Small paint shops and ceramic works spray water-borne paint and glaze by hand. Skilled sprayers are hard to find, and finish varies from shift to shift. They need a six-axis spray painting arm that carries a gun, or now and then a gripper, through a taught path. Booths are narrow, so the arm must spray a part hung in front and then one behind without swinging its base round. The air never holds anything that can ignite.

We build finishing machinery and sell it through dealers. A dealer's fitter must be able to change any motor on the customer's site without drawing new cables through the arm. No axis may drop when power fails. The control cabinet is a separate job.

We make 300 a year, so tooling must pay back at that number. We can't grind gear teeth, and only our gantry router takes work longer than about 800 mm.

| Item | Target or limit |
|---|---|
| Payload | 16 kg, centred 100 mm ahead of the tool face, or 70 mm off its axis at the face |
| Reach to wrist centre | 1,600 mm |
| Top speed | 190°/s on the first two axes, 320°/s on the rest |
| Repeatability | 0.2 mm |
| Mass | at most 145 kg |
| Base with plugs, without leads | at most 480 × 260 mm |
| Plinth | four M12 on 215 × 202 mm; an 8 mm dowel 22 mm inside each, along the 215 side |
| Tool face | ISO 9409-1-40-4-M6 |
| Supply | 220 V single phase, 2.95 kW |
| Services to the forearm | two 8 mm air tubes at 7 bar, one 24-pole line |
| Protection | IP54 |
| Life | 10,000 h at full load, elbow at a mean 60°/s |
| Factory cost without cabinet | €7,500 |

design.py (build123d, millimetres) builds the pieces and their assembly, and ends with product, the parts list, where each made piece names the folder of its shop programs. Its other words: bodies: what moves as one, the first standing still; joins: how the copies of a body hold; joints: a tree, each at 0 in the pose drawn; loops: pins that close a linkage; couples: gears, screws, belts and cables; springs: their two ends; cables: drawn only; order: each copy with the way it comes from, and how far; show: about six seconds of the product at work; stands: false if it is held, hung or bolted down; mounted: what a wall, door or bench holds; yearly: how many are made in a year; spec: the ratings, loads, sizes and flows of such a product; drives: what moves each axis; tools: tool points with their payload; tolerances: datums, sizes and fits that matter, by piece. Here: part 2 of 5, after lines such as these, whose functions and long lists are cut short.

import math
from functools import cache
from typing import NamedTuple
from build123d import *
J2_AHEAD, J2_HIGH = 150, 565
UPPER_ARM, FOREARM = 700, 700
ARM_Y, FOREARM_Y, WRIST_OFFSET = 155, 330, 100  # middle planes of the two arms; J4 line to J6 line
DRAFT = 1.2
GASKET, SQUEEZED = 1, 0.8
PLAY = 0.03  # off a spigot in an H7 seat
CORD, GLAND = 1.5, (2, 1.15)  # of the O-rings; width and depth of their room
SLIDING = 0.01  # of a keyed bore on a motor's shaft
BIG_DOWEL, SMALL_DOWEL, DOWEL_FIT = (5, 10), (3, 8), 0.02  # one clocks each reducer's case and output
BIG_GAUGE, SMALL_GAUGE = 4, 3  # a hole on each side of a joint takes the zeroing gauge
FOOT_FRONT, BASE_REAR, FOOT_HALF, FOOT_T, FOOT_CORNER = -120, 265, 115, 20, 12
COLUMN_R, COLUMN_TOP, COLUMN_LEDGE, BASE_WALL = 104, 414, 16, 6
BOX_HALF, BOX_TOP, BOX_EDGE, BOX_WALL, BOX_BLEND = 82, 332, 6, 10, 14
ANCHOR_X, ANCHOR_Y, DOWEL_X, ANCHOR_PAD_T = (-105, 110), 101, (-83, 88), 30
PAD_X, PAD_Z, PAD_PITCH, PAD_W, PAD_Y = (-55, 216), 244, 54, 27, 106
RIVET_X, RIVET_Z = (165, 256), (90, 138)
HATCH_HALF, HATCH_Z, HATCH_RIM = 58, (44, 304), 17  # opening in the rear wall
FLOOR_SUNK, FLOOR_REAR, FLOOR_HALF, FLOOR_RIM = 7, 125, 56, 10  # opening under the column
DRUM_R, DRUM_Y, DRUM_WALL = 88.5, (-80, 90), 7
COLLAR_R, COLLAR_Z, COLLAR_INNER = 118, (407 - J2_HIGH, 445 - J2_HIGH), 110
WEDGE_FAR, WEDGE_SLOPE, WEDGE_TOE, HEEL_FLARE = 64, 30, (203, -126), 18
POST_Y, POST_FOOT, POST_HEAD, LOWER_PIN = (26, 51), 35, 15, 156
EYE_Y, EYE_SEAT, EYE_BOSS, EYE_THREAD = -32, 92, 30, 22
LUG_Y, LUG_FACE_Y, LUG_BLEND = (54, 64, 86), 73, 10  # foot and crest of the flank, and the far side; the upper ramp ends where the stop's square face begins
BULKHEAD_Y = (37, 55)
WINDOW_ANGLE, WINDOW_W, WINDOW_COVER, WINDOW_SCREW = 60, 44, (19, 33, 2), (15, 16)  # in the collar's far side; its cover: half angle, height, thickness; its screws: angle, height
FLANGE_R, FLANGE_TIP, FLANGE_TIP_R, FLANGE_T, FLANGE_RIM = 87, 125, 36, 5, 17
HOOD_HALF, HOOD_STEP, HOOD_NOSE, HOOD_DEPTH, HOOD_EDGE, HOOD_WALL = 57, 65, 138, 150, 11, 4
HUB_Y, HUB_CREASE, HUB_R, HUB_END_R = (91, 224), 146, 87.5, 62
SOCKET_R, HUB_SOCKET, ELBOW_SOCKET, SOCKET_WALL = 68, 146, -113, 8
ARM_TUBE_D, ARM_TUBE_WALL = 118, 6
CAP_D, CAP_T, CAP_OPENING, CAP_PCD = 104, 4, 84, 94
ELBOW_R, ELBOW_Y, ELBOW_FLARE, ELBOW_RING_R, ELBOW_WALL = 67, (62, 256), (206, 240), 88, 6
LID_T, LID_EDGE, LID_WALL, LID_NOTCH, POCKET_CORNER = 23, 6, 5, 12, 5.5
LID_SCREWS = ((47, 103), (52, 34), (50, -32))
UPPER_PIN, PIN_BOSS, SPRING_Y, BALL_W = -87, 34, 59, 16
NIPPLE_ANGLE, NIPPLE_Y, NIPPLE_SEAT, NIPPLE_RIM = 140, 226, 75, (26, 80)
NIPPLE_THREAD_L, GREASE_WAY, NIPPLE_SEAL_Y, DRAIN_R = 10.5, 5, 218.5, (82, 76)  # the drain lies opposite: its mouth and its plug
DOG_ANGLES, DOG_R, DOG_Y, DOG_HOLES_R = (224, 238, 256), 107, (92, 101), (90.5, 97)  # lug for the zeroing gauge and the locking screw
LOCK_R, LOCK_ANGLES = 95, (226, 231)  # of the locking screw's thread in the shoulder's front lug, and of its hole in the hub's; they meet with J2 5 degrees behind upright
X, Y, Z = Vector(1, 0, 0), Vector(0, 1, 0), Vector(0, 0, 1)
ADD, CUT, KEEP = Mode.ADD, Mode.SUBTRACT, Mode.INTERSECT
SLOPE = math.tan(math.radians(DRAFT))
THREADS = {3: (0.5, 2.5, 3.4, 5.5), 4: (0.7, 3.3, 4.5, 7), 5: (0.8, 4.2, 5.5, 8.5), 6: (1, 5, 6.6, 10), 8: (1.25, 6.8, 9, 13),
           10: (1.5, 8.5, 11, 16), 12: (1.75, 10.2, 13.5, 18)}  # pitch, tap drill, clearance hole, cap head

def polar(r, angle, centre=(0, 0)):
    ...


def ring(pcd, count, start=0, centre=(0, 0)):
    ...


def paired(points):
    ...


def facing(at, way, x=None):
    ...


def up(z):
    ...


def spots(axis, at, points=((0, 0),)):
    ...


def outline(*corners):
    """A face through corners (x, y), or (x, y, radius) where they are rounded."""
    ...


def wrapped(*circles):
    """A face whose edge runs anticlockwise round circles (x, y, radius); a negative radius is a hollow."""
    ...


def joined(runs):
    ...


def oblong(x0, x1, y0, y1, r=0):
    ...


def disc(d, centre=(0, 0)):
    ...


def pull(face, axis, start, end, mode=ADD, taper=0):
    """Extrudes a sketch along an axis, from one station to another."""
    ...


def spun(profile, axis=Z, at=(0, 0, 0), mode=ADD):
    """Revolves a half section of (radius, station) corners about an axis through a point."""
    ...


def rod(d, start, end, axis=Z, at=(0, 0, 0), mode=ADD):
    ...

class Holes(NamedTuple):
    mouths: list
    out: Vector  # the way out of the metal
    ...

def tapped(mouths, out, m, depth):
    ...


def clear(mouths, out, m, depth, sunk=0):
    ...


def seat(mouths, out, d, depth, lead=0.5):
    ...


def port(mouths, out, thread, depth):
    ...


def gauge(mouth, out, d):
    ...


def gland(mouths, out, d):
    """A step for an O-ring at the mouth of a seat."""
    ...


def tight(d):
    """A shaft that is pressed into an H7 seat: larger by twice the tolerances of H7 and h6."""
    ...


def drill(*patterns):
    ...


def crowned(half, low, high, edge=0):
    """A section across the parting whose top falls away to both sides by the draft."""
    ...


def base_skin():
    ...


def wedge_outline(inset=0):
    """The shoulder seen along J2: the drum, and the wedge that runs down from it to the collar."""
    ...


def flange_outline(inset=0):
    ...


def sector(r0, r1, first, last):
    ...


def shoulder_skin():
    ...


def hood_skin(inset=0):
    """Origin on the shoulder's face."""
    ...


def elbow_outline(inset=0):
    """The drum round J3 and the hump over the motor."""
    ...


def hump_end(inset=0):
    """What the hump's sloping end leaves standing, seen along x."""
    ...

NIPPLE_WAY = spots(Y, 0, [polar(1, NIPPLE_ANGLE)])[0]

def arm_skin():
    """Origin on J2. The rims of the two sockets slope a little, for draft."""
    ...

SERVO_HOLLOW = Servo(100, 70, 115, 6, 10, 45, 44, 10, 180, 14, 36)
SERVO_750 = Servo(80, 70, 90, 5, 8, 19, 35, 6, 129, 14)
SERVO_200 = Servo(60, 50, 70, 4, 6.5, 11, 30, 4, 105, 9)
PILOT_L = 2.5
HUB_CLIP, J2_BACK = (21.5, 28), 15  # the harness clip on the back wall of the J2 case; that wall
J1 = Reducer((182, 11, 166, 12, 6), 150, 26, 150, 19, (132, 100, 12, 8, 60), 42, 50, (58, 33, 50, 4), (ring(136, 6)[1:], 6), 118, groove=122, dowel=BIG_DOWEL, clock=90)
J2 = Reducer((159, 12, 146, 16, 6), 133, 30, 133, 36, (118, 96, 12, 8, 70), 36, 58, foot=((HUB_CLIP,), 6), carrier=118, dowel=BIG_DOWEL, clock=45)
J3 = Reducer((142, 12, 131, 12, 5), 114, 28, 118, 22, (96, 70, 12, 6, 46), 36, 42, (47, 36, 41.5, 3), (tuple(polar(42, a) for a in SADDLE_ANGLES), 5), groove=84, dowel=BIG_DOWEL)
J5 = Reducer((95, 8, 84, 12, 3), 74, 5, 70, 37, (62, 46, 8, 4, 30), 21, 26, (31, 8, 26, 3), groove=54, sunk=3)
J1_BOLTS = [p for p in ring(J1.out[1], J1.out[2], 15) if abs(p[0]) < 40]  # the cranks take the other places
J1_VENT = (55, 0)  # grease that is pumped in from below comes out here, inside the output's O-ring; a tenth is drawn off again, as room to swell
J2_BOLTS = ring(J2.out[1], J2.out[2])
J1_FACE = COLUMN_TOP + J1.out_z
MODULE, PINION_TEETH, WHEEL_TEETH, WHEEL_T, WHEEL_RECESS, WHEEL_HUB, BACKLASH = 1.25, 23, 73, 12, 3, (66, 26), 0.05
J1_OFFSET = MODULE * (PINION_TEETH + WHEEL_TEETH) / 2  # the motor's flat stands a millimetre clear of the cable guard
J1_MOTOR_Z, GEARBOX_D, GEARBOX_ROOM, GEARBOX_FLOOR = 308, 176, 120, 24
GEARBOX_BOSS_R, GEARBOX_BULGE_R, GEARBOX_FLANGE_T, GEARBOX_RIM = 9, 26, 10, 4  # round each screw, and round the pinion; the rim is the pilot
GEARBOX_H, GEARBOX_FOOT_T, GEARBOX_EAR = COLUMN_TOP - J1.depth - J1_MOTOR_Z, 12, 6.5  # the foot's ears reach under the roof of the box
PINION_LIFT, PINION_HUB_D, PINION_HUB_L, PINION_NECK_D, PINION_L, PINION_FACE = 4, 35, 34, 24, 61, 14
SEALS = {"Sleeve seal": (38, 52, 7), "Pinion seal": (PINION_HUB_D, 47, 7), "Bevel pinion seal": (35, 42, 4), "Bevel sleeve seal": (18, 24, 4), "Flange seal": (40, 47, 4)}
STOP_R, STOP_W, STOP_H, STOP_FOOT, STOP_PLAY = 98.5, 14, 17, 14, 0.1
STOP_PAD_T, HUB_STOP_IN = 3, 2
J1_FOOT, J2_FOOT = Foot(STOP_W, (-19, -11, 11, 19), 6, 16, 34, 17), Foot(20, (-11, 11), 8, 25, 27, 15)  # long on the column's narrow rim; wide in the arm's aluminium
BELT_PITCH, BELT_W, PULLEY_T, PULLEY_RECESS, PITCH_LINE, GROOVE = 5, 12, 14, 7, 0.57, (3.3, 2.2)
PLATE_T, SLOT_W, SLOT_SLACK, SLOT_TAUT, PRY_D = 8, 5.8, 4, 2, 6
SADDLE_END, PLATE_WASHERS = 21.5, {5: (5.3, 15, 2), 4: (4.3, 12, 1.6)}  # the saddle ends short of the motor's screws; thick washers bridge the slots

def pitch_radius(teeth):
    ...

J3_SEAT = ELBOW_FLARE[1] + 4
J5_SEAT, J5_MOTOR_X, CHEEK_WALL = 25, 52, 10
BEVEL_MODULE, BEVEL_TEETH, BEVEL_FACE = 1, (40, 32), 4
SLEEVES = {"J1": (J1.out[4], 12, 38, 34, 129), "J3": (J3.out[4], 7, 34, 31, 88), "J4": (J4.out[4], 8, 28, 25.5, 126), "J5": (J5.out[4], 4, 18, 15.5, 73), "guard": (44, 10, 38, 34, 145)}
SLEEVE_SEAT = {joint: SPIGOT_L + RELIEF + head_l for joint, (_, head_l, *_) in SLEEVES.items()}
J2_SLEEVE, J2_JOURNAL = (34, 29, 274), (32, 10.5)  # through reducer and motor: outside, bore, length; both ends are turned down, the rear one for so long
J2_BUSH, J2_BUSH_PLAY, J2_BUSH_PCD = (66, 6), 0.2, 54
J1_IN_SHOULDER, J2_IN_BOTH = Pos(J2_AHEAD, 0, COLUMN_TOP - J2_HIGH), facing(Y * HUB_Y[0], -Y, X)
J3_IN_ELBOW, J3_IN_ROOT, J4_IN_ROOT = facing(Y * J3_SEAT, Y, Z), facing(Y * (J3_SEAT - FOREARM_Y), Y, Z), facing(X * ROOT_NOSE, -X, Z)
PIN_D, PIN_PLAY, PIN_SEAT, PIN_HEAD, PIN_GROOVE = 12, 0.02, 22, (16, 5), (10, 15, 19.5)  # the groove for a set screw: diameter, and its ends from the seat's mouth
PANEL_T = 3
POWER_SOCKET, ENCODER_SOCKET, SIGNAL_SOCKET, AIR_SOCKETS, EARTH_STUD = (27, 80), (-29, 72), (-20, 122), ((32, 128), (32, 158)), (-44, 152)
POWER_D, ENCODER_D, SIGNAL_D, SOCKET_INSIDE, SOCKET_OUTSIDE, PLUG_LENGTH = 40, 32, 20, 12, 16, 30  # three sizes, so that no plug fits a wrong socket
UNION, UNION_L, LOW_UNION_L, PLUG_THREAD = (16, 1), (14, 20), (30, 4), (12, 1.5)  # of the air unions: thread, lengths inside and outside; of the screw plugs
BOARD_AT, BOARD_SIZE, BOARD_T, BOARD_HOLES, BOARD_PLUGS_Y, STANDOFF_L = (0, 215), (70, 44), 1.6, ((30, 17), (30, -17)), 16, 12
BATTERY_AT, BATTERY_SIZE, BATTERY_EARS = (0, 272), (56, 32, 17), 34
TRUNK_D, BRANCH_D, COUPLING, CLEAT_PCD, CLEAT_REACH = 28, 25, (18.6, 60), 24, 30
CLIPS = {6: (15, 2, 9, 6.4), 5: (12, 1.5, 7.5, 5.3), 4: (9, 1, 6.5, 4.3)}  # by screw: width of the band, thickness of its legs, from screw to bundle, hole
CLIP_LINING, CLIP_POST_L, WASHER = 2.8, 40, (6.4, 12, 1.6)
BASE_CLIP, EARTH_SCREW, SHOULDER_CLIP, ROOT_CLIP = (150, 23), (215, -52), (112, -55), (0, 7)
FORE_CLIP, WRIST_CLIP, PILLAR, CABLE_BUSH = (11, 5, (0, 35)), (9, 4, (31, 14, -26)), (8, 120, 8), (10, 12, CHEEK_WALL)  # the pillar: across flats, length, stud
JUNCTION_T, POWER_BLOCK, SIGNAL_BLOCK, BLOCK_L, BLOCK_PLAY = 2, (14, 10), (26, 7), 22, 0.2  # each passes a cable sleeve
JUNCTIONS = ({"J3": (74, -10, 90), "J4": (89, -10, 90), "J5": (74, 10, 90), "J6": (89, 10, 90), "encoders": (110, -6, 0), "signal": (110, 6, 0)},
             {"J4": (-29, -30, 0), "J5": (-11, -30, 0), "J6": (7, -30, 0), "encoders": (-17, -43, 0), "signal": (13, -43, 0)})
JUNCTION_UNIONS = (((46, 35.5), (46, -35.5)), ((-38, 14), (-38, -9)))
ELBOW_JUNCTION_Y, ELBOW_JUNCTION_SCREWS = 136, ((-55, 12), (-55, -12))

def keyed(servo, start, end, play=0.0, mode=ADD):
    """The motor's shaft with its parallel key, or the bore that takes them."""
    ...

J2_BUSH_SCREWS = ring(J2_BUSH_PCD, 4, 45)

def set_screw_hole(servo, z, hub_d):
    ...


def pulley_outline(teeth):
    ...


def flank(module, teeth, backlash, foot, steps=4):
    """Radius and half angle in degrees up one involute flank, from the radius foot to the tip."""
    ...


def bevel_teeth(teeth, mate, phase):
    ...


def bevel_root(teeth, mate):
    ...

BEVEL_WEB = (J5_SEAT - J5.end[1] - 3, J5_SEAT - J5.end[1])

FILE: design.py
BEVEL_HOLES = clear(J5.hub(BEVEL_WEB[0]), -Z, J5.end[3], 3)
BEVEL_HUB, BEVEL_TRACK = (28, J5_MOTOR_X - PILOT_L - 0.5), (SEALS["Bevel pinion seal"][0], 4)  # diameter and end; the seal's track: diameter and length
BEVEL_SET_SCREW = set_screw_hole(SERVO_200, BEVEL_HUB[1] - 14, BEVEL_HUB[0])


def make_bevel_gear():
    """Origin at the apex of the pair."""
    toe, heel = bevel_root(*BEVEL_TEETH)
    back, seat_r = J5_SEAT - J5.depth - 1, J5.end[0] / 2
    with BuildPart() as gear:
        spun([(J5.bore / 2, BEVEL_WEB[0]), (toe[0] - 0.3, BEVEL_WEB[0]), toe, heel, (heel[0] - 1.2, back), (seat_r, back), (seat_r, BEVEL_WEB[1]), (J5.bore / 2, BEVEL_WEB[1])])
        bevel_teeth(*BEVEL_TEETH, 180 / BEVEL_TEETH[0])
        drill(BEVEL_HOLES)
    return gear.part


def make_bevel_pinion():
    toe, heel = bevel_root(*BEVEL_TEETH[::-1])
    (hub, end), (track, track_l) = BEVEL_HUB, BEVEL_TRACK
    with BuildPart() as pinion:
        spun([(0, toe[1]), toe, heel, (hub / 2, heel[1] + 2), (hub / 2, end - track_l - 1), (track / 2 - 0.6, end - track_l - 1), (track / 2, end - track_l), (track / 2, end), (0, end)])
        bevel_teeth(*BEVEL_TEETH[::-1], 0)
        keyed(SERVO_200, J5_MOTOR_X - SERVO_200.shaft_l, BEVEL_HUB[1], SLIDING, CUT)
        drill(BEVEL_SET_SCREW)
    return pinion.part


# ---- Bought small parts
def hexagon(flats):
    return outline(*ring(flats / math.cos(math.pi / 6), 6))


@cache
def make_screw(m, length, standard="ISO4762"):
    r, key = THREADS[m][3] / 2, {3: 2.5, 4: 3, 5: 4, 6: 5, 8: 6, 10: 8}[m]
    head = [(r, 0), (r, 0.9 * m), (0.9 * r, m), (0, m)]
    if standard == "ISO7380":
        head, key = [(0.95 * m, 0), (0.95 * m, 0.08 * m), (0.86 * m, 0.22 * m), (0.42 * m, 0.55 * m), (0, 0.55 * m)], 0.65 * m
    with BuildPart() as screw:
        spun([(0, -length), (0.39 * m, -length), (m / 2, 0.11 * m - length), (m / 2, 0), *head])
        pull(hexagon(key), Z, head[-1][1], 0.45 * head[-1][1], CUT)
    return screw.part


@cache
def make_set_screw(m):
    """ISO 4026, 6 long."""
    with BuildPart() as screw:
        spun([(0, -6), (m / 2 - 0.75, -6), (m / 2, -5.25), (m / 2, 0), (0, 0)])
        pull(hexagon(m / 2), Z, 0, -2.5, CUT)
    return screw.part


@cache
def make_ring(bore, outer, length):
    """Spacers, washers, bushes, standoffs and bearing rings; teeth, heads, balls and seals are left off."""
    with BuildPart() as tube:
        spun([(bore / 2, 0), (outer / 2, 0), (outer / 2, length), (bore / 2, length)])
    return tube.part


@cache
def make_o_ring(bore):
    with BuildPart() as seal:
        Torus((bore + CORD) / 2, CORD / 2)
    return seal.part


@cache
def make_pin(d, length):
    """Dowels and clinched studs; a stud's flush head is left off."""
    with BuildPart() as pin:
        spun([(0, 0), (d / 2, 0), (d / 2, length - 0.4), (d / 2 - 0.4, length), (0, length)])
    return pin.part


@cache
def make_dowel(d, length):
    """A diamond pin. Its free half is relieved along x, toward the pilot, so that it clocks the joint and the pilot alone centres it."""
    with BuildPart() as dowel:
        add(make_pin(d + DOWEL_FIT, length))
        diamond = outline(*[(way * x * d, way * y * d) for way in (1, -1) for x, y in ((0.06, -0.6), (0.3, 0), (0.06, 0.6))])
        pull(disc(2 * d) - (diamond & disc(d - PLAY)), Z, length / 2, length, CUT)
    return dowel.part


@cache
def make_stop_pad():
    with BuildPart() as pad:
        pull(oblong(-STOP_W / 2, STOP_W / 2, -STOP_W / 2, STOP_W / 2, 1), Z, 0, STOP_PAD_T)
    return pad.part


def clip_centre(d, m=6):
    return Vector(-d / 2 - CLIPS[m][2], 0, d / 2 + CLIP_LINING)


@cache
def make_clip(d, m=6):
    """DIN 3016 P-clip. Origin under its screw; the bundle runs along y."""
    (width, legs, _, hole), centre = CLIPS[m], clip_centre(d, m)
    with BuildPart() as clip:
        pull(oblong(centre.X, 0, -width / 2, width / 2), Z, 0, legs)
        rod(width, 0, legs)
        rod(d + 2 * CLIP_LINING - 0.2, -width / 2, width / 2, Y, centre)
        rod(d, -width / 2, width / 2, Y, centre, CUT)
        rod(hole, 0, legs, mode=CUT)
    return clip.part


PILLAR_THREAD = Holes(spots(Z, PILLAR[1]), Z, FORE_CLIP[1], 10, "through")


def make_pillar():
    flats, length, stud = PILLAR
    with BuildPart() as pillar:
        pull(hexagon(flats), Z, 0, length)
        rod(FORE_CLIP[1], -stud, 0)
        drill(PILLAR_THREAD)
    return pillar.part


@cache
def make_block_connector(size):
    """Socket and plug, mated, each with its cable clamp. Origin on the plate's face; the socket snaps in between its ears and barbs."""
    half, deep = size[0] / 2, size[1] / 2
    with BuildPart() as connector:
        pull(oblong(-half, half, -deep, deep), Z, -JUNCTION_T - BLOCK_L, BLOCK_L)
        pull(oblong(-half - 1, half + 1, -deep, deep), Z, 0, 1.5)
        pull(outline((-half - 0.5, -JUNCTION_T), (-half, -JUNCTION_T - 4), (half, -JUNCTION_T - 4), (half + 0.5, -JUNCTION_T)), Y, -2, 2)
    return connector.part


CLEAT_BORES = ring(CLEAT_PCD, 3, 210, (-CLEAT_REACH, CLEAT_PCD / 4 + COUPLING[0] / 2 + CLIP_LINING))


def make_cleat():
    """A trefoil clip for the three couplings, which run along y. Origin under its nut."""
    width, legs, *_ = CLIPS[6]
    with BuildPart() as cleat:
        pull(oblong(-CLEAT_REACH, width / 2, -width / 2, width / 2), Z, 0, legs)
        pull(wrapped(*[(*at, COUPLING[0] / 2 + CLIP_LINING - 0.1) for at in CLEAT_BORES]), Y, -width / 2, width / 2)
        drill(Holes(spots(Y, width / 2, CLEAT_BORES), Y, COUPLING[0], width), Holes(spots(Z, legs), Z, WASHER[0], legs))
    return cleat.part


@cache
def make_coupling():
    """Plug and socket, mated; it lies along y."""
    r, half = COUPLING[0] / 2, COUPLING[1] / 2
    with BuildPart() as coupling:
        spun([(0, -half), (r - 2, -half), (r, 5 - half), (r, half - 5), (r - 2, half), (0, half)], Y)
    return coupling.part


@cache
def make_seal(shaft, outer, width):
    """A lip seal, open toward +z."""
    r, big = shaft / 2, outer / 2
    with BuildPart() as seal:
        spun([(r + 0.8, 0), (big, 0), (big, width), (big - 1.2, width), (big - 1.2, 1.2), (r + 1.6, 1.2), (r + 1.6, 0.8 * width), (r + 0.5, 0.8 * width), (r - 0.15, 0.6 * width)])
    return seal.part


@cache
def make_nut(m, flats, high, insert=0):
    with BuildPart() as nut:
        pull(hexagon(flats), Z, 0, high)
        if insert:
            spun([(0, high), (0.47 * flats, high), (0.4 * flats, high + insert), (0, high + insert)])
        rod(m, 0, high + insert, mode=CUT)
    return nut.part


ROD_END_EYE, ROD_END_BALL, ROD_END_STUD = (32, 12), 22.2, (21, 54)  # ISO 12240-4, M12


@cache
def make_rod_end():
    r, half = ROD_END_EYE[0] / 2, ROD_END_EYE[1] / 2
    with BuildPart() as eye:
        spun([(0, -half), (r, -half, 1.8), (r, half, 1.8), (0, half)], Y)
        spun([(0, 12), (5.8, 12), (7, r), (6, ROD_END_STUD[0]), (6, ROD_END_STUD[1] - 1.5), (4.8, ROD_END_STUD[1]), (0, ROD_END_STUD[1])])
        Sphere(ROD_END_BALL / 2 + 0.03, mode=CUT)
        rod(3, r - 1, r + 4, (X * 3 + Z * 2).normalized())  # grease nipple
    return eye.part


@cache
def make_rod_end_ball():
    with BuildPart() as ball:
        Sphere(ROD_END_BALL / 2, rotation=(90, 0, 0))
        Box(ROD_END_BALL + 1, BALL_W, ROD_END_BALL + 1, mode=KEEP)
        rod(PIN_D, -BALL_W, BALL_W, Y, mode=CUT)
    return ball.part


def make_eye_bolt():
    """DIN 580 M10."""
    with BuildPart() as bolt:
        spun([(0, -17), (4.1, -17), (5, -16.1), (5, 0), (12.5, 0), (12.5, 3.6), (2.8, 8), (0, 8)])
        with Locations(Location((0, 0, 22.5), (90, 0, 0))):
            Torus(17.5, 5)
    return bolt.part


@cache
def make_screw_plug():
    """Slotted, with its sealing ring."""
    with BuildPart() as plug:
        spun([(0, -8), (5, -8), (6, -7), (6, 0), (9.5, 0), (9.5, 3.5, 1.2), (0, 3.5)])
        pull(oblong(-6.5, 6.5, -0.8, 0.8), Z, 3.5, 1.5, CUT)
    return plug.part


@cache
def make_air_fitting(lengths):
    """Push-in bulkhead union for 8 mm tube, with its sealing ring."""
    r, (inside, outside), middle = UNION[0] / 2, lengths, (lengths[1] - lengths[0]) / 2
    with BuildPart() as fitting:
        spun([(0, -inside), (r - 0.8, -inside), (r, 0.8 - inside), (r, 0), (7.5, 0), (7.5, outside - 1), (6.7, outside), (0, outside)])
        pull(hexagon(19), Z, 0, 3)
        rod(8.1, -inside, outside, mode=CUT)
        spun([(3, middle - 1), (5, middle - 1), (5, middle + 1), (3, middle + 1)])
    return fitting.part


def make_breather():
    """A membrane at the bottom of its stub lets the housings breathe and keeps spray out."""
    r, stub = UNION[0] / 2, UNION_L[1]
    with BuildPart() as breather:
        spun([(0, -10), (r - 0.8, -10), (r, -9.2), (r, 0), (r + 1, 0), (r + 1, 1), (7.5, 1), (7.5, stub), (0, stub)])
        rod(11, 1, stub, mode=CUT)
        rod(11, -10, 0.5, mode=CUT)
    return breather.part


@cache
def make_socket(d):
    """Circular connector, put in from behind with its cables on; origin on the panel's outer face."""
    r, back = d / 2, -PANEL_T - 3
    with BuildPart() as socket:
        spun([(0, -SOCKET_INSIDE), (r, -SOCKET_INSIDE), (r, back), (r + 3, back), (r + 3, -PANEL_T), (r, -PANEL_T), (r, SOCKET_OUTSIDE), (r - 2, SOCKET_OUTSIDE), (r - 2, 5), (0, 5)])
    return socket.part


@cache
def make_cable_plug(d):
    with BuildPart() as plug:
        spun([(d / 2, 6), (d / 2 + 3, 6), (d / 2 + 3, 20), (0.36 * d, PLUG_LENGTH), (0, PLUG_LENGTH), (0, SOCKET_OUTSIDE), (d / 2, SOCKET_OUTSIDE)])
    return plug.part


def make_socket_cap():
    with BuildPart() as cap:
        rod(SIGNAL_D + 5, 6, SOCKET_OUTSIDE + 2)
        rod(SIGNAL_D, 6, SOCKET_OUTSIDE, mode=CUT)
    return cap.part


LUG_T, STAR_WASHER, LUG_END = 0.8, (5.3, 10, 0.6), (17, 0, 2.2)
LUG_HOLE = Holes(spots(Z, LUG_T), Z, 5.3, LUG_T)


@cache
def make_ring_terminal():
    with BuildPart() as terminal:
        pull(wrapped((0, 0, 5), (10, 0, 2)), Z, 0, LUG_T)
        rod(2 * LUG_END[2], 8, LUG_END[0], X, Z * LUG_END[2])
        drill(LUG_HOLE)
    return terminal.part


BATTERY_HOLES = clear(spots(Z, 2, paired([(BATTERY_EARS, 0)])), Z, 3, 2)


def make_battery():
    """Two ER14505 cells side by side in a holder with ears."""
    (w, h, t), ears = BATTERY_SIZE, BATTERY_EARS + 5
    with BuildPart() as pack:
        pull(oblong(-w / 2, w / 2, -h / 2, h / 2, 3), Z, 0, t)
        pull(oblong(-ears, ears, -5, 5, 3), Z, 0, 2)
        drill(BATTERY_HOLES)
    return pack.part


# ---- Base
PANEL_SCREWS = paired([(HATCH_HALF + 9, z) for z in (HATCH_Z[0] - 7, 128, 220, HATCH_Z[1] + 7)])
FLOOR_SCREWS = [polar(COLUMN_R - 1.5, a) for a in (70, 135, 225, 290)] + [(FLOOR_REAR + FLOOR_RIM / 2, side * 36) for side in (1, -1)]
PAD_SCREWS = [(x, PAD_Z + way * PAD_PITCH / 2) for x in PAD_X for way in (1, -1)]
BOX_FLOOR = FOOT_T + 2.5
BASE_STOP, SHOULDER_STOP = up(COLUMN_TOP), facing((J2_AHEAD, 0, J1_FACE - J2_HIGH), -Z, -X)
HUB_STOP = facing((0, HUB_Y[0], -HUB_STOP_IN), -Y, Z)


def stop_foot(foot, grown=0):
    """A curved slot round the screws."""
    r, spread = foot.width / 2 + grown, max(foot.angles)
    ends = [[Vector(polar(r, side * spread + a + 90 * (1 - side), polar(STOP_R, side * spread))) for a in (0, 90, 180)] for side in (-1, 1)]
    return joined([ends[0], [ends[0][2], Vector(STOP_R + r, 0), ends[1][0]], ends[1], [ends[1][2], Vector(STOP_R - r, 0), ends[0][0]]])


def stop_pocket(place, foot):
    """Its end takes the thrust of a stop block's foot; the screws keep the block from tipping."""
    extrude(place * stop_foot(foot, STOP_PLAY / 2), STOP_FOOT, dir=-Plane(place).z_dir, mode=CUT)


def stop_threads(place, foot):
    return tapped([(place * Pos(*at, -STOP_FOOT)).position for at in foot.screws], Plane(place).z_dir, foot.m, foot.thread_l)


BASE = dict(
    j1_seat=seat(spots(Z, COLUMN_TOP), Z, J1.pilot, COLUMN_LEDGE + 4, 1),
    j1_screws=Holes(J1.rim(Z, COLUMN_TOP), Z, J1.flange[4], COLUMN_LEDGE + 2, "through"),
    j1_dowel=J1.pin_seat(up(COLUMN_TOP)),
    stop=stop_threads(BASE_STOP, J1_FOOT),
    gauge=gauge((0, COLUMN_R, COLUMN_TOP - 11), Y, BIG_GAUGE),
    clip=Holes(spots(Z, 0, [BASE_CLIP]), -Z, 6, BOX_FLOOR, "through", (9, 10)),
    earth=Holes(spots(Z, 0, [EARTH_SCREW]), -Z, 5, BOX_FLOOR, "through", (9, 10)),
    anchors=Holes(spots(Z, 0, [(x, side * ANCHOR_Y) for x in ANCHOR_X for side in (1, -1)]), -Z, 14, ANCHOR_PAD_T + 1),
    dowels=Holes(spots(Z, 0, [(x, side * ANCHOR_Y) for x in DOWEL_X for side in (1, -1)]), -Z, 8, ANCHOR_PAD_T + 1, "fit"),
    floor=tapped(spots(Z, FLOOR_SUNK, FLOOR_SCREWS), -Z, 4, 7.5),
    panel=tapped(spots(X, BASE_REAR, PANEL_SCREWS), X, 5, 10),
    pads=tapped(spots(Y, -PAD_Y, PAD_SCREWS), -Y, 10, 14),
    far_pads=tapped(spots(Y, PAD_Y, PAD_SCREWS), Y, 10, 14),
    rivets=Holes(spots(Y, -BOX_HALF, [(x, z) for x in RIVET_X for z in RIVET_Z]), -Y, 2.5, 3.5))


def floor_outline(grown=0):
    """The opening under the column."""
    r, half, rear = COLUMN_R - BASE_WALL - 0.5 + grown, FLOOR_HALF + grown, FLOOR_REAR + grown
    return wrapped((0, 0, r), (rear - 20 - grown, grown + 20 - half, 20 + grown), (rear - 20 - grown, half - 20 - grown, 20 + grown))


def hatch_outline(grown=0):
    return oblong(-HATCH_HALF - grown, HATCH_HALF + grown, HATCH_Z[0] - grown, HATCH_Z[1] + grown, 10)


@cache
def base_room():
    inner, half, ledge = COLUMN_R - BASE_WALL, BOX_HALF - BOX_WALL, COLUMN_TOP - COLUMN_LEDGE
    with BuildPart() as room:
        spun([(0, FOOT_T + 2), (inner, FOOT_T + 2), (inner, ledge - 2, 5), (J1.pilot / 2 - 3, ledge), (J1.pilot / 2 - 3, COLUMN_TOP), (0, COLUMN_TOP)])
        pull(stop_foot(J1_FOOT, 1), Z, COLUMN_TOP - STOP_FOOT - 17, COLUMN_TOP, CUT)
        pull(oblong(-half, half, BOX_FLOOR, BOX_TOP - BOX_WALL + 1, 5), X, 0, BASE_REAR - 16)
        pull(hatch_outline(), X, BASE_REAR - 16, BASE_REAR)
        pull(floor_outline(), Z, 0, FOOT_T + 4)
    return room.part


def make_base():
    with BuildPart() as base:
        add(base_skin())
        add(base_room(), mode=CUT)
        pull(floor_outline(FLOOR_RIM + 0.5), Z, 0, FLOOR_SUNK, CUT)
        stop_pocket(BASE_STOP, J1_FOOT)
        drill(*BASE.values())
    return base.part


def make_flat(face, thickness, *patterns, window=None):
    with BuildPart() as plate:
        pull(face, Z, 0, thickness)
        if window:
            pull(window, Z, 0, thickness, CUT)
        drill(*patterns)
    return plate.part


def punched(points, m, thickness=GASKET):
    return clear(spots(Z, thickness, points), Z, m, thickness)


FLOOR_T = 2
FLOOR_HOLES = punched(FLOOR_SCREWS, 4, FLOOR_T)


def make_floor_plate():
    return make_flat(floor_outline(FLOOR_RIM - 0.5), FLOOR_T, FLOOR_HOLES)


def make_floor_plate_gasket():
    return make_flat(floor_outline(FLOOR_RIM - 0.5), GASKET, punched(FLOOR_SCREWS, 4), window=floor_outline(0.5))


PANEL_HOLES = punched(PANEL_SCREWS, 5, PANEL_T)
STANDOFFS = [(BOARD_AT[0] + y, BOARD_AT[1] + z) for y, z in paired(BOARD_HOLES)] + [(BATTERY_AT[0] + y, BATTERY_AT[1] + z) for y, z in paired([(BATTERY_EARS, 0)])]
CLINCH_HOLES = [seat(spots(Z, PANEL_T, places), Z, d, PANEL_T, 0) for places, d in ((STANDOFFS, 4.2), ([EARTH_STUD], 5))]


def make_connector_plate():
    openings = [((POWER_SOCKET,), POWER_D), ((ENCODER_SOCKET,), ENCODER_D), ((SIGNAL_SOCKET,), SIGNAL_D), (AIR_SOCKETS, UNION[0])]
    return make_flat(hatch_outline(HATCH_RIM), PANEL_T, PANEL_HOLES, *CLINCH_HOLES, *[Holes(spots(Z, PANEL_T, places), Z, d + 0.4, PANEL_T) for places, d in openings])


def make_connector_plate_gasket():
    return make_flat(hatch_outline(HATCH_RIM), GASKET, punched(PANEL_SCREWS, 5), window=hatch_outline())


BOARD_SCREWS = Holes(spots(Z, BOARD_T, paired(BOARD_HOLES)), Z, 3.2, BOARD_T)


def make_backup_board():
    w, h = BOARD_SIZE
    return make_flat(oblong(-w / 2, w / 2, -h / 2, h / 2), BOARD_T, BOARD_SCREWS)


# ---- J1 gearing
def tip_diameter(teeth):
    return MODULE * (teeth + 2)


def gear_outline(teeth):
    side, runs = flank(MODULE, teeth, BACKLASH, MODULE * (teeth / 2 - 1.25)), []
    curve = [side[k] for k in (-5, -3, -1)]
    for k in range(teeth):
        for way in (-1, 1):
            at = lambda r, a: Vector(polar(r, 360 * k / teeth + way * a))
            runs += [[at(*side[0])]] * (way < 0 and len(side) > 5) + [[at(*p) for p in curve[::-way]]] + [[at(*side[0])]] * (way > 0 and len(side) > 5)
    return joined(runs)


GEARBOX_FACE, GEARBOX_TOP, PINION_WAY, GEARBOX_WAY = GEARBOX_H - SQUEEZED, GEARBOX_H + GEARBOX_RIM, PINION_HUB_D + 2, SLEEVES["J1"][2] + 2
EAR_SCREWS, FLOOR_MOTOR_SCREWS = ([p for p in SERVO_750.corners((J1_OFFSET, 0)) if (p[0] > J1_OFFSET) == outer] for outer in (True, False))
GEARBOX = dict(
    j1_seat=seat(spots(Z, GEARBOX_TOP), Z, J1.pilot, GEARBOX_TOP - GEARBOX_FACE),
    sleeve_seal=seat(spots(Z, GEARBOX_FLOOR), Z, *SEALS["Sleeve seal"][1:]),
    way=Holes(spots(Z, 0), -Z, GEARBOX_WAY, GEARBOX_FLOOR),
    guard=seat(spots(Z, 0), -Z, *SLEEVES["guard"][:2]),
    pilot=seat(spots(Z, 0, [(J1_OFFSET, 0)]), -Z, SERVO_750.pilot, 3),
    seal=seat(spots(Z, 3, [(J1_OFFSET, 0)]), -Z, SEALS["Pinion seal"][1], 9),
    pinion=Holes(spots(Z, 12, [(J1_OFFSET, 0)]), -Z, PINION_WAY, PINION_LIFT + PINION_L + 2 - 12),
    grease=port(spots(Z, 0, [(0, 48), (0, -48)]), -Z, PLUG_THREAD, GEARBOX_FLOOR),  # one fills, up to the vent in the shoulder; both drain
    motor=tapped(spots(Z, 0, FLOOR_MOTOR_SCREWS), -Z, SERVO_750.m, 9.5),
    ears=Holes(spots(Z, 0, EAR_SCREWS), -Z, SERVO_750.m, GEARBOX_FOOT_T, "through"),
    screws=clear(spots(Z, 0, J1.foot[0]), -Z, J1.foot[1], GEARBOX_FACE, 11))


@cache
def gearbox_skin():
    """Its wall runs flat from boss to boss."""
    bosses, under = [(*at, GEARBOX_BOSS_R) for at in J1.foot[0]], GEARBOX_H - GEARBOX_FLANGE_T
    ear, other = [(*at, GEARBOX_EAR) for at in EAR_SCREWS]
    with BuildPart() as housing:
        pull(wrapped(*bosses, other, (ear[0] + ear[1] * SLOPE, 0, GEARBOX_EAR), ear), Z, 0, GEARBOX_FOOT_T + 2)
        pull(crowned(GEARBOX_D / 2, 0, GEARBOX_FOOT_T - 1), X, -GEARBOX_D, GEARBOX_D, KEEP)
        pull(wrapped(*bosses, (J1_OFFSET, 0, GEARBOX_BULGE_R)), Z, 0, GEARBOX_H)
        spun([(0, under - 8), (GEARBOX_ROOM / 2, under - 8), (GEARBOX_D / 2, under, 3), (GEARBOX_D / 2, GEARBOX_TOP), (0, GEARBOX_TOP)])
    return housing.part


@cache
def gearbox_room():
    r, pilot = GEARBOX_ROOM / 2, J1.pilot / 2 - 3
    with BuildPart() as room:
        spun([(0, 0), (GEARBOX_WAY / 2 - 3, 0), (GEARBOX_WAY / 2 - 3, GEARBOX_FLOOR), (r, GEARBOX_FLOOR, 4), (r, GEARBOX_FACE + 2), (pilot, GEARBOX_FACE + 2, 2), (pilot, GEARBOX_TOP), (0, GEARBOX_TOP)])
    return room.part


def make_gear_housing():
    with BuildPart() as housing:
        add(gearbox_skin())
        add(gearbox_room(), mode=CUT)
        drill(*GEARBOX.values())
    return housing.part


def make_gear_housing_gasket():
    return make_flat(disc(J1.pilot - 0.6), GASKET, punched(J1.foot[0], J1.foot[1]), window=disc(GEARBOX_ROOM))


def hub_holes(unit, thickness):
    return clear(unit.hub(0), -Z, unit.end[3], thickness)


def hub_bore(unit, thickness, recess):
    """Inside of a wheel that is screwed to a reducer's input end."""
    r = unit.end[0] / 2
    return [(unit.bore / 2, 0), (unit.bore / 2, thickness - recess), (r, thickness - recess), (r, thickness - 0.3), (r + 0.3, thickness)]


def make_centre_gear():
    """The shop has no gear grinder: both J1 gears keep their hobbed flanks under a thin case, with backlash for the quench, and are run in as a pair."""
    with BuildPart() as gear:
        pull(gear_outline(WHEEL_TEETH), Z, 0, WHEEL_T)
        rod(WHEEL_HUB[0], WHEEL_T, WHEEL_HUB[1])
        spun([(0, 0), *hub_bore(J1, WHEEL_HUB[1], WHEEL_RECESS), (0, WHEEL_HUB[1])], mode=CUT)
        drill(hub_holes(J1, WHEEL_HUB[1]))
    return gear.part


PINION_SCREW = clear(spots(Z, PINION_L), Z, 5, PINION_L, 6)
PINION_BORE_L = SERVO_750.shaft_l - PINION_LIFT
PINION_PROFILE = [(0, 0), (PINION_HUB_D / 2, 0), (PINION_HUB_D / 2, PINION_HUB_L - 4), (tip_diameter(PINION_TEETH) / 2, PINION_HUB_L), (PINION_NECK_D / 2, PINION_HUB_L),
                  (PINION_NECK_D / 2, PINION_L - PINION_FACE), (0, PINION_L - PINION_FACE)]


def make_pinion():
    with BuildPart() as pinion:
        spun(PINION_PROFILE)
        pull(gear_outline(PINION_TEETH), Z, PINION_L - PINION_FACE, PINION_L)
        keyed(SERVO_750, 0, PINION_BORE_L - 3, SLIDING, CUT)
        rod(SERVO_750.shaft + SLIDING, 0, PINION_BORE_L, mode=CUT)
        drill(PINION_SCREW)
    return pinion.part


def sleeve_profile(joint):
    head, head_l, tube, bore, length = SLEEVES[joint]
    r = tight(head) / 2
    return [(bore / 2 + 0.8, 0), (r - 0.4, 0), (r, 0.4), (r, head_l - 0.4), (r - 0.4, head_l), (tube / 2, head_l), (tube / 2, length - 0.3), (tube / 2 - 0.3, length),
            (bore / 2 + 0.6, length), (bore / 2, length - 0.6), (bore / 2, 0.8)]


def make_turned(profile, *patterns):
    with BuildPart() as piece:
        spun(profile)
        drill(*patterns)
    return piece.part


def make_sleeve(joint):
    return make_turned(sleeve_profile(joint))


def stop_tooth(foot):
    """Its ends are parallel to those of the tooth that it meets."""
    arcs = [(r, foot.meet - math.degrees(math.asin(foot.gap / r))) for r in (STOP_R + STOP_W / 2, STOP_R - STOP_W / 2)]
    return joined([[Vector(polar(r, side * k * half)) for k in (-1, 0, 1)] for side, (r, half) in zip((1, -1), arcs)])

@cache
def make_stop_block(foot):
    """On the base and under the shoulder for J1; on the arm hub, between the shoulder's lugs, for J2."""
    with BuildPart() as block:
        pull(stop_foot(foot), Z, -STOP_FOOT, 0)
        pull(stop_tooth(foot), Z, 0, STOP_H)
        drill(foot.holes)
    return block.part


@cache
def make_stop_slug(foot):
    """Soft aluminium that an overrun crushes; it is then replaced."""
    return make_flat(oblong(-STOP_W / 2, STOP_W / 2, -STOP_W / 2, STOP_W / 2), foot.slug_l)


def j2_sleeve_end(journal):
    """From the bore, round the end, to the shoulder."""
    r, bore = J2_JOURNAL[0] / 2, J2_SLEEVE[1] / 2
    return [(bore, 0.8), (bore + 0.8, 0), (r - 0.3, 0), (r, 0.3), (r, journal), (J2_SLEEVE[0] / 2, journal)]


def make_j2_cable_sleeve():
    """It is bonded in the reducer's back wall up to one shoulder, and turns in its bush behind the other."""
    return make_turned([*j2_sleeve_end(J2_BACK), *[(r, J2_SLEEVE[2] - z) for r, z in j2_sleeve_end(J2_JOURNAL[1])[::-1]]])


J2_BUSH_R, J2_BUSH_HOLES = (J2_JOURNAL[0] + J2_BUSH_PLAY) / 2, punched(J2_BUSH_SCREWS, 4, J2_BUSH[1])
J2_BUSH_PROFILE = [(J2_BUSH_R, 0), (J2_BUSH[0] / 2, 0), (J2_BUSH[0] / 2, J2_BUSH[1]), (J2_BUSH_R, J2_BUSH[1])]


def make_j2_sleeve_bush():
    """It finds its place on the sleeve before the junction plate clamps it to the motor's rear cover."""
    return make_turned(J2_BUSH_PROFILE, J2_BUSH_HOLES)


# ---- Junction plates
JUNCTION_HOLES = [punched(J2_BUSH_SCREWS, 4, JUNCTION_T), punched(ELBOW_JUNCTION_SCREWS, 3, JUNCTION_T)]


def block_size(line):
    return POWER_BLOCK if line.startswith("J") else SIGNAL_BLOCK


def make_junction_plate(k, face, window=None):
    with BuildPart() as plate:
        add(make_flat(face, JUNCTION_T, JUNCTION_HOLES[k], Holes(spots(Z, JUNCTION_T, JUNCTION_UNIONS[k]), Z, UNION[0] + 0.4, JUNCTION_T), window=window))
        for line, (x, y, turn) in JUNCTIONS[k].items():
            with Locations(Location((x, y, JUNCTION_T / 2), (0, 0, turn))):
                Box(*[side + BLOCK_PLAY for side in block_size(line)], JUNCTION_T, mode=CUT)
    return plate.part


def make_shoulder_junction_plate():
    """It follows the inside of the motor cover."""
    upper = [(130.5, 13, 11), (58, 26, 4), (58, 49, 10), (-J2_BUSH[0] / 2, 30, 24)]
    return make_junction_plate(0, outline(*[(x, -y, r) for x, y, r in upper[::-1]], *upper), disc(J2_SLEEVE[0]))


def make_elbow_junction_plate():
    """It passes the bosses of the cover's screws, and leaves the middle free for the harness."""
    ears, boss = [(*at, 3.7) for at in ELBOW_JUNCTION_SCREWS], (-LID_SCREWS[2][0], LID_SCREWS[2][1], -10.5)
    return make_junction_plate(1, wrapped(*ears, boss, (-28, -44.5, 5.5), (24, -44.5, 5.5), (24, -41, 5.5), (12, -27, 5.5), (-22, -16.5, -5), (*JUNCTION_UNIONS[1][0], 11)))


# ---- Shoulder
TURRET = J1_FACE - J2_HIGH
HOOD_SCREWS = [(-79, 0), (-15, 77), (-15, -77), (78, 51), (78, -51), (151, 0)]
HOOD_SEATS = [tuple(Vector(p).rotate(Axis.Z, -WEDGE_SLOPE))[:2] for p in HOOD_SCREWS]
MOTOR_SCREWS = [tuple(Vector(p).rotate(Axis.Z, -WEDGE_SLOPE))[:2] for p in SERVO_HOLLOW.corners()]


def pin_lock(y, way, z, half):
    """The set screw that holds a spring pin by its groove, from behind."""
    return Holes([Vector(half, y + way * sum(PIN_GROOVE[1:]) / 2, z)], X, 4, half - PIN_GROOVE[0] / 2 + 1, "through")


SHOULDER = dict(
    skirt=Holes(spots(Z, COLLAR_Z[0], [(J2_AHEAD, 0)]), -Z, 2 * COLLAR_INNER, TURRET - COLLAR_Z[0]),
    j1_seat=seat(spots(Z, TURRET, [(J2_AHEAD, 0)]), -Z, J1.out[4], SLEEVE_SEAT["J1"]),
    j1_way=Holes(spots(Z, TURRET + SLEEVE_SEAT["J1"], [(J2_AHEAD, 0)]), -Z, 40, 10),
    j1_screws=tapped(spots(Z, TURRET, [(J2_AHEAD + x, y) for x, y in J1_BOLTS]), -Z, J1.out[3], 14),
    j1_dowel=J1.pin_seat(J1_IN_SHOULDER, True),
    j1_vent=Holes(spots(Z, COLLAR_Z[1] + 1, [(J2_AHEAD + J1_VENT[0], J1_VENT[1])]), Z, 6, COLLAR_Z[1] + 1 - TURRET, "through"),
    stop=stop_threads(SHOULDER_STOP, J1_FOOT),
    gauge=gauge((J2_AHEAD, COLLAR_R, TURRET - 12), Y, BIG_GAUGE),
    drum=Holes(spots(Y, DRUM_Y[1]), Y, J2.flange[0] + 4, DRUM_Y[1] - BULKHEAD_Y[1]),
    j2_seat=seat(spots(Y, BULKHEAD_Y[1]), Y, J2.out[4], BULKHEAD_Y[1] - BULKHEAD_Y[0], 0),  # one bore centres the reducer and the motor
    gland=gland(spots(Y, BULKHEAD_Y[1]), Y, J2.out[4]),
    j2_dowel=J2.pin_seat(J2_IN_BOTH, True),
    motor_face=Holes(spots(Y, BULKHEAD_Y[0] - 4), -Y, 135, 4),
    j2_screws=clear(spots(Y, BULKHEAD_Y[0], J2_BOLTS), -Y, J2.out[3], BULKHEAD_Y[1] - BULKHEAD_Y[0], 8.5),
    motor=tapped(spots(Y, BULKHEAD_Y[0], MOTOR_SCREWS), -Y, SERVO_HOLLOW.m, 11.5),
    clip=Holes(spots(Y, WEDGE_FAR, [SHOULDER_CLIP]), Y, 6, DRUM_WALL, "through"),
    hood=tapped(spots(Y, DRUM_Y[0], HOOD_SEATS), -Y, 4, 8.5),
    pin=seat(spots(Y, POST_Y[1], [(0, LOWER_PIN)]), Y, PIN_D, PIN_SEAT, 0.3),
    pin_lock=pin_lock(POST_Y[1], -1, LOWER_PIN, POST_HEAD + 1.5),
    lock=tapped(spots(Y, LUG_Y[2], [polar(LOCK_R, LOCK_ANGLES[0])]), Y, 8, 12),
    vent=Holes(spots(Y, POST_Y[0], [(0, LOWER_PIN)]), -Y, 4, 4),
    eye=Holes(spots(Z, EYE_SEAT, [(0, EYE_Y)]), Z, 10, EYE_THREAD, "through"))


WINDOW = Pos(J2_AHEAD, 0, COLLAR_Z[0]) * Rot(0, 0, WINDOW_ANGLE)  # J1 is turned until it stands before a stop slug


def window_screws(place, r):
    """Mouth and way out of each screw of the window's cover."""
    return [([(place * Pos(*polar(r, a), WINDOW_SCREW[1])).position], Plane(place * Rot(0, 0, a)).x_dir) for a in (-WINDOW_SCREW[0], WINDOW_SCREW[0])]


WINDOW_THREADS = [Holes(mouths, out, 4, COLLAR_R - COLLAR_INNER + 0.5, "through") for mouths, out in window_screws(WINDOW, COLLAR_R)]
WINDOW_HOLES = [clear(mouths, out, 4, WINDOW_COVER[2] + 0.5) for mouths, out in window_screws(Location(), COLLAR_R + WINDOW_COVER[2])]


def opening_outline():
    return Rot(0, 0, -WEDGE_SLOPE) * flange_outline(FLANGE_RIM)


@cache
def shoulder_room():
    floor, near = TURRET + 22, DRUM_Y[0] + 14
    with BuildPart() as room:
        with BuildPart():
            pull(wedge_outline(DRUM_WALL + 1), Y, near, BULKHEAD_Y[0] - 3)
            pull(oblong(-100, 220, floor, 100), Y, near, BULKHEAD_Y[0], KEEP)
            with BuildPart(mode=ADD):
                pull(wedge_outline(DRUM_WALL + 1), Y, BULKHEAD_Y[0] - 3, WEDGE_FAR - DRUM_WALL)
                pull(oblong(40, 220, floor, 0), Y, near, WEDGE_FAR, KEEP)
                rod(2 * DRUM_R, near, WEDGE_FAR, Y, mode=CUT)
            spun([(0, EYE_SEAT - EYE_THREAD), (12, EYE_SEAT - EYE_THREAD, 4), (16, EYE_SEAT), (0, EYE_SEAT)], Z, (0, EYE_Y, 0), CUT)
            for p in SHOULDER["stop"].mouths:
                spun([(0, floor), (9, floor), (6, floor + 8), (0, floor + 8)], Z, (p.X, p.Y, 0), CUT)
        pull(opening_outline(), Y, DRUM_Y[0], near + 1)
        rod(J2.out[4] - 6, BULKHEAD_Y[0] - 4, BULKHEAD_Y[1] + 4, Y)
        rod(J2.flange[0] - 2, BULKHEAD_Y[1] + 3, DRUM_Y[1], Y)
        rod(34, TURRET - 4, floor + 1, Z, (J2_AHEAD, 0, 0))
        rod(2 * COLLAR_INNER - 6, COLLAR_Z[0], TURRET - 3, Z, (J2_AHEAD, 0, 0))
    return room.part


def make_shoulder():
    with BuildPart() as shoulder:
        add(shoulder_skin())
        add(shoulder_room(), mode=CUT)
        stop_pocket(SHOULDER_STOP, J1_FOOT)
        extrude(WINDOW * oblong(COLLAR_INNER - 6, COLLAR_R + 6, -WINDOW_W / 2, WINDOW_W / 2), TURRET - COLLAR_Z[0], mode=CUT)
        drill(*SHOULDER.values(), *WINDOW_THREADS)
    return shoulder.part


def make_window_cover():
    """The J1 stop slugs are looked at and changed through the window behind it."""
    half, high, thickness = WINDOW_COVER
    with BuildPart() as cover:
        pull(sector(COLLAR_R, COLLAR_R + thickness, -half, half), Z, 0, high)
        drill(*WINDOW_HOLES)
    return cover.part


HOOD_HOLES = clear(spots(Y, -FLANGE_T, HOOD_SCREWS), -Y, 4, FLANGE_T)


def flanged_hood():
    with BuildPart() as cover:
        add(hood_skin())
        pull(flange_outline(), Y, 0, -FLANGE_T, taper=DRAFT)
        fillet(cover.faces().filter_by(Axis.Y).sort_by(Axis.Y)[1].inner_wires()[0].edges(), 3)
    return cover.part


def make_motor_cover():
    with BuildPart() as cover:
        add(flanged_hood())
        add(hood_skin(HOOD_WALL), mode=CUT)
        drill(HOOD_HOLES)
    return cover.part


def make_motor_cover_gasket():
    return make_flat(flange_outline(0.5), GASKET, punched(HOOD_SCREWS, 4), window=flange_outline(FLANGE_RIM))


# ---- Upper arm
CAP_SCREWS = ring(CAP_PCD, 4, 45)
STOP_FACE_D, ARM_BORE_R = 216, ARM_TUBE_D / 2 - ARM_TUBE_WALL
STOP_BACKING_R = STOP_R - HUB_STOP_IN + J2_FOOT.width / 2 + SOCKET_WALL  # a full wall stands between the stop's pocket and the cored room
DOG_WAY = spots(Y, 0, [polar(1, DOG_ANGLES[0] - 90)])[0]
HUB = dict(
    face=Holes(spots(Y, HUB_Y[0] - 6), -Y, STOP_FACE_D, 6),
    j2_seat=seat(spots(Y, HUB_Y[0]), -Y, J2.pilot, J2.depth + 2, 0),
    gland=gland(spots(Y, HUB_Y[0]), -Y, J2.pilot),
    j2_screws=tapped(J2.rim(Y, HUB_Y[0]), -Y, J2.flange[4], 14.5),
    j2_dowel=J2.pin_seat(J2_IN_BOTH),
    stop=stop_threads(HUB_STOP, J2_FOOT),
    cap=tapped(spots(Y, HUB_Y[1], CAP_SCREWS), Y, 4, 8.5),
    lock=clear(spots(Y, DOG_Y[1], [polar(LOCK_R, LOCK_ANGLES[1])]), Y, 8, DOG_Y[1] - DOG_Y[0] + 1),
    gauge=Holes(spots(Y, sum(DOG_Y) / 2, [polar(r, DOG_ANGLES[0]) for r in DOG_HOLES_R]), DOG_WAY, BIG_GAUGE, BIG_GAUGE))


@cache
def hub_room():
    bore, ledge, end, wide = J2.pilot / 2 - 3, HUB_Y[0] + 22, HUB_Y[1] - 13, SOCKET_R - SOCKET_WALL
    with BuildPart() as room:
        spun([(0, HUB_Y[0] - 6), (bore, HUB_Y[0] - 6), (bore, ledge), (HUB_R - 8, ledge + 6, 4), (HUB_R - 8, HUB_CREASE - 1), (HUB_END_R - 4, end, 4), (CAP_OPENING / 2, end), (CAP_OPENING / 2, HUB_Y[1]), (0, HUB_Y[1])], Y)
        with BuildPart():
            spun([(0, 20), (wide, 20), (wide, HUB_SOCKET - 16), (ARM_BORE_R, HUB_SOCKET - 4), (0, HUB_SOCKET - 4)], Z, Y * ARM_Y)
            rod(2 * STOP_BACKING_R, HUB_Y[0], ledge + 4, Y, mode=CUT)
            for p in HUB["stop"].mouths:
                spun([(0, 0), (12, 0), (9, J2_FOOT.thread_l + 8, 3), (0, J2_FOOT.thread_l + 8)], Y, p, CUT)
    return room.part


CAP_HOLES = clear(spots(Z, CAP_T, CAP_SCREWS), Z, 4, CAP_T, 0)


def make_round_cap():
    """Closes the arm hub and the forearm root on their far sides."""
    return make_flat(disc(CAP_D), CAP_T, CAP_HOLES)


def make_round_cap_gasket():
    return make_flat(disc(CAP_D), GASKET, punched(CAP_SCREWS, 4), window=disc(CAP_OPENING))


LID_BOSS_R = 7
ELBOW = dict(
    skirt=Holes(spots(Y, ELBOW_Y[1]), Y, 2 * (ELBOW_RING_R - 8), ELBOW_Y[1] - J3_SEAT),
    j3_seat=seat(spots(Y, J3_SEAT), Y, J3.pilot, J3.depth, 0),
    gland=gland(spots(Y, J3_SEAT), Y, J3.pilot),
    j3_screws=tapped(J3.rim(Y, J3_SEAT), Y, J3.flange[4], 9.5),
    j3_dowel=J3.pin_seat(J3_IN_ELBOW),
    gauge=gauge((0, ELBOW_Y[1] - 5, ELBOW_RING_R), Z, BIG_GAUGE),
    lid=tapped(spots(Y, ELBOW_Y[0], paired(LID_SCREWS)), -Y, 5, 11),
    pin=seat(spots(Y, SPRING_Y + BALL_W / 2, [(0, UPPER_PIN)]), -Y, PIN_D, PIN_SEAT, 0.3),
    pin_lock=pin_lock(SPRING_Y + BALL_W / 2, 1, UPPER_PIN, PIN_BOSS / 2 + 2),
    plug_face=Holes([Y * NIPPLE_Y + NIPPLE_WAY * (ELBOW_RING_R + 3)], NIPPLE_WAY, 21, ELBOW_RING_R + 3 - NIPPLE_SEAT),
    plug=Holes([Y * NIPPLE_Y + NIPPLE_WAY * NIPPLE_SEAT], NIPPLE_WAY, PLUG_THREAD[0], NIPPLE_THREAD_L, "tapped", fine=PLUG_THREAD[1]),
    grease=Holes([Y * NIPPLE_Y + NIPPLE_WAY * NIPPLE_SEAT], NIPPLE_WAY, GREASE_WAY, NIPPLE_SEAT - J3.pilot / 2 + 0.5),
    drain=Holes([Y * NIPPLE_Y - NIPPLE_WAY * DRAIN_R[0]], -NIPPLE_WAY, 6, DRAIN_R[0] - J3.pilot / 2 + 0.5, "through"),
    junction=tapped(spots(Y, ELBOW_JUNCTION_Y, ELBOW_JUNCTION_SCREWS), -Y, 3, 7.5))
NIPPLE_SEAL = Holes(spots(Y, NIPPLE_SEAL_Y + GLAND[0]), Y, J3.pilot + 2 * GLAND[1], GLAND[0])  # a groove in the seat: its O-ring and the flange's shut the grease way in


def lid_room_outline(wall):
    """The elbow's outline inside its wall, less the screw bosses."""
    with BuildSketch() as room:
        add(elbow_outline(wall))
        with Locations(*paired(LID_SCREWS)):
            Circle(LID_BOSS_R + 1.5, mode=CUT)
    return room.sketch.faces()[0]


@cache
def elbow_room():
    bore, wide = J3.pilot / 2 - 3, SOCKET_R - SOCKET_WALL
    with BuildPart() as room:
        pull(elbow_outline(ELBOW_WALL), Y, ELBOW_Y[0] + 20, J3_SEAT - J3.depth)
        pull(hump_end(ELBOW_WALL + 1), X, -ELBOW_R, ELBOW_R, KEEP)
        pull(lid_room_outline(ELBOW_WALL), Y, ELBOW_Y[0], ELBOW_Y[0] + 20)
        spun([(0, J3_SEAT - J3.depth - 1), (bore, J3_SEAT - J3.depth - 1), (bore, J3_SEAT + 3), (ELBOW_RING_R - 11, J3_SEAT + 3), (ELBOW_RING_R - 11, ELBOW_Y[1]), (0, ELBOW_Y[1])], Y)
        spun([(0, ELBOW_SOCKET + 4), (ARM_BORE_R, ELBOW_SOCKET + 4), (wide, ELBOW_SOCKET + 16), (wide, -66), (ELBOW_R - 1.5 - ELBOW_WALL, 0), (0, 0)], Z, Y * ARM_Y)
        for x, z in ELBOW_JUNCTION_SCREWS:
            pull(wrapped((x, z, 5), (x - 8, z, 6)), Y, ELBOW_JUNCTION_Y, ELBOW_JUNCTION_Y + 12, CUT)
    return room.part


@cache
def arm_room():
    with BuildPart() as room:
        add(hub_room())
        add(up(UPPER_ARM) * elbow_room())
        rod(2 * ARM_BORE_R, HUB_SOCKET - 4, UPPER_ARM + ELBOW_SOCKET + 4, Z, Y * ARM_Y)
    return room.part


def at_elbow(holes):
    return holes._replace(mouths=[p + Z * UPPER_ARM for p in holes.mouths])


def make_upper_arm():
    with BuildPart() as arm:
        add(arm_skin())
        add(arm_room(), mode=CUT)
        drill(*HUB.values(), *map(at_elbow, (*ELBOW.values(), NIPPLE_SEAL)))
        stop_pocket(HUB_STOP, J2_FOOT)
    return arm.part


def notch(screw, toward):
    """The ends of a screw's recess, which is open to the side."""
    return polar(18, toward, screw), screw


def make_lid(face, thickness, edge, holes, notches, width, pocket=None):
    with BuildPart() as lid:
        pull(face, Z, 0, thickness)
        fillet(lid.edges().group_by(Axis.Z)[-1], edge)
        for ends in notches:
            pull(wrapped(*[(*end, width / 2) for end in ends]), Z, holes.depth, thickness, CUT)
        if pocket:
            pull(pocket, Z, 0, thickness - LID_WALL, CUT)
        drill(holes)
    return lid.part


LID_HOLES = punched(paired(LID_SCREWS), 5, 6)
LID_NOTCHES = [notch((side * x, z), 90 - side * (90 - toward)) for (x, z), toward in zip(LID_SCREWS, (45, 10, -33)) for side in (1, -1)]


def lid_pocket():
    """Clear of the screws' recesses, with the corners that a 10 mm cutter leaves."""
    return Face(lid_room_outline(LID_WALL + 1).outer_wire().offset_2d(-POCKET_CORNER).offset_2d(POCKET_CORNER))


def make_elbow_cover():
    return make_lid(elbow_outline(), LID_T, LID_EDGE, LID_HOLES, LID_NOTCHES, LID_NOTCH, lid_pocket())


def make_elbow_cover_gasket():
    return make_flat(elbow_outline(0.3), GASKET, punched(paired(LID_SCREWS), 5), window=lid_room_outline(ELBOW_WALL))


# ---- Belt stages of J3 and J4
def pulley_hub_d(stage):
    return round(2 * pitch_radius(stage.teeth) + 4)


def pulley_holes(stage):
    return hub_holes(stage.unit, stage.pulley_l - PULLEY_RECESS)


def make_input_pulley(stage):
    with BuildPart() as pulley:
        pull(pulley_outline(stage.teeth), Z, 0, PULLEY_T)
        rod(pulley_hub_d(stage), PULLEY_T, stage.pulley_l)
        spun([(0, 0), *hub_bore(stage.unit, stage.pulley_l, PULLEY_RECESS), (0, stage.pulley_l)], mode=CUT)
        drill(pulley_holes(stage))
    return pulley.part


def saddle_holes(stage):
    m = stage.unit.foot[1]
    return dict(screws=clear(spots(Z, 0, stage.unit.foot[0]), -Z, m, stage.saddle[0], max(m + 0.5, stage.saddle[0] - 22)),
                plate=tapped(spots(Z, 0, stage.posts), -Z, m, 2.5 * m),
                pry=Holes(spots(Z, 0, [(-stage.bolt_r, 0)]), -Z, PRY_D, 8))


def make_saddle(stage):
    """The plate's side is z = 0. It is open toward the motor, whose heat it leads into the reducer's case and so into the casting."""
    high, outer, inner = stage.saddle
    with BuildPart() as saddle:
        spun([(inner, 0), (outer, 0), (outer, high), (inner, high)])
        pull(oblong(0, outer, -inner, inner), Z, 0, high, CUT)
        pull(oblong(SADDLE_END, outer, -outer, outer), Z, 0, high, CUT)
        drill(*saddle_holes(stage).values())
    return saddle.part


def plate_threads(stage):
    return Holes(spots(Z, 0, stage.servo.corners((stage.offset, 0))), -Z, stage.servo.m, PLATE_T, "through")


def plate_holes(stage):
    return clear(spots(Z, 0, stage.posts), -Z, stage.unit.foot[1], PLATE_T)


def make_motor_plate(stage):
    """The motor's side is z = 0. An eccentric key, put through the cross slot into the saddle, draws the belt tight; the span is plucked through the window."""
    slot, way = SLOT_W / 2, stage.unit.end[2] / 2 + 3.5 + SLOT_TAUT
    with BuildPart() as plate:
        pull(disc(2 * stage.plate_r), Z, 0, PLATE_T)
        pull(oblong(0, stage.offset + stage.servo.square / 2 + 1, -stage.plate_half, stage.plate_half, 9), Z, 0, PLATE_T)
        for x, y in stage.posts:
            pull(wrapped((x - SLOT_TAUT, y, slot), (x + SLOT_SLACK, y, slot)), Z, 0, PLATE_T, CUT)
        pull(oblong(-stage.plate_r, PRY_D / 2 + SLOT_SLACK - stage.bolt_r, -PRY_D, PRY_D), Z, 0, PLATE_T, CUT)
        pull(wrapped((0, 0, way), (stage.offset / 2, 0, way - 6)), Z, 0, PLATE_T, CUT)
        drill(Holes(spots(Z, 0, [(stage.offset, 0)]), -Z, stage.servo.pilot + 0.4, PLATE_T), plate_threads(stage))
    return plate.part


# ---- Forearm
REAR_SCREWS = paired([(47, 59), (42, -44)])
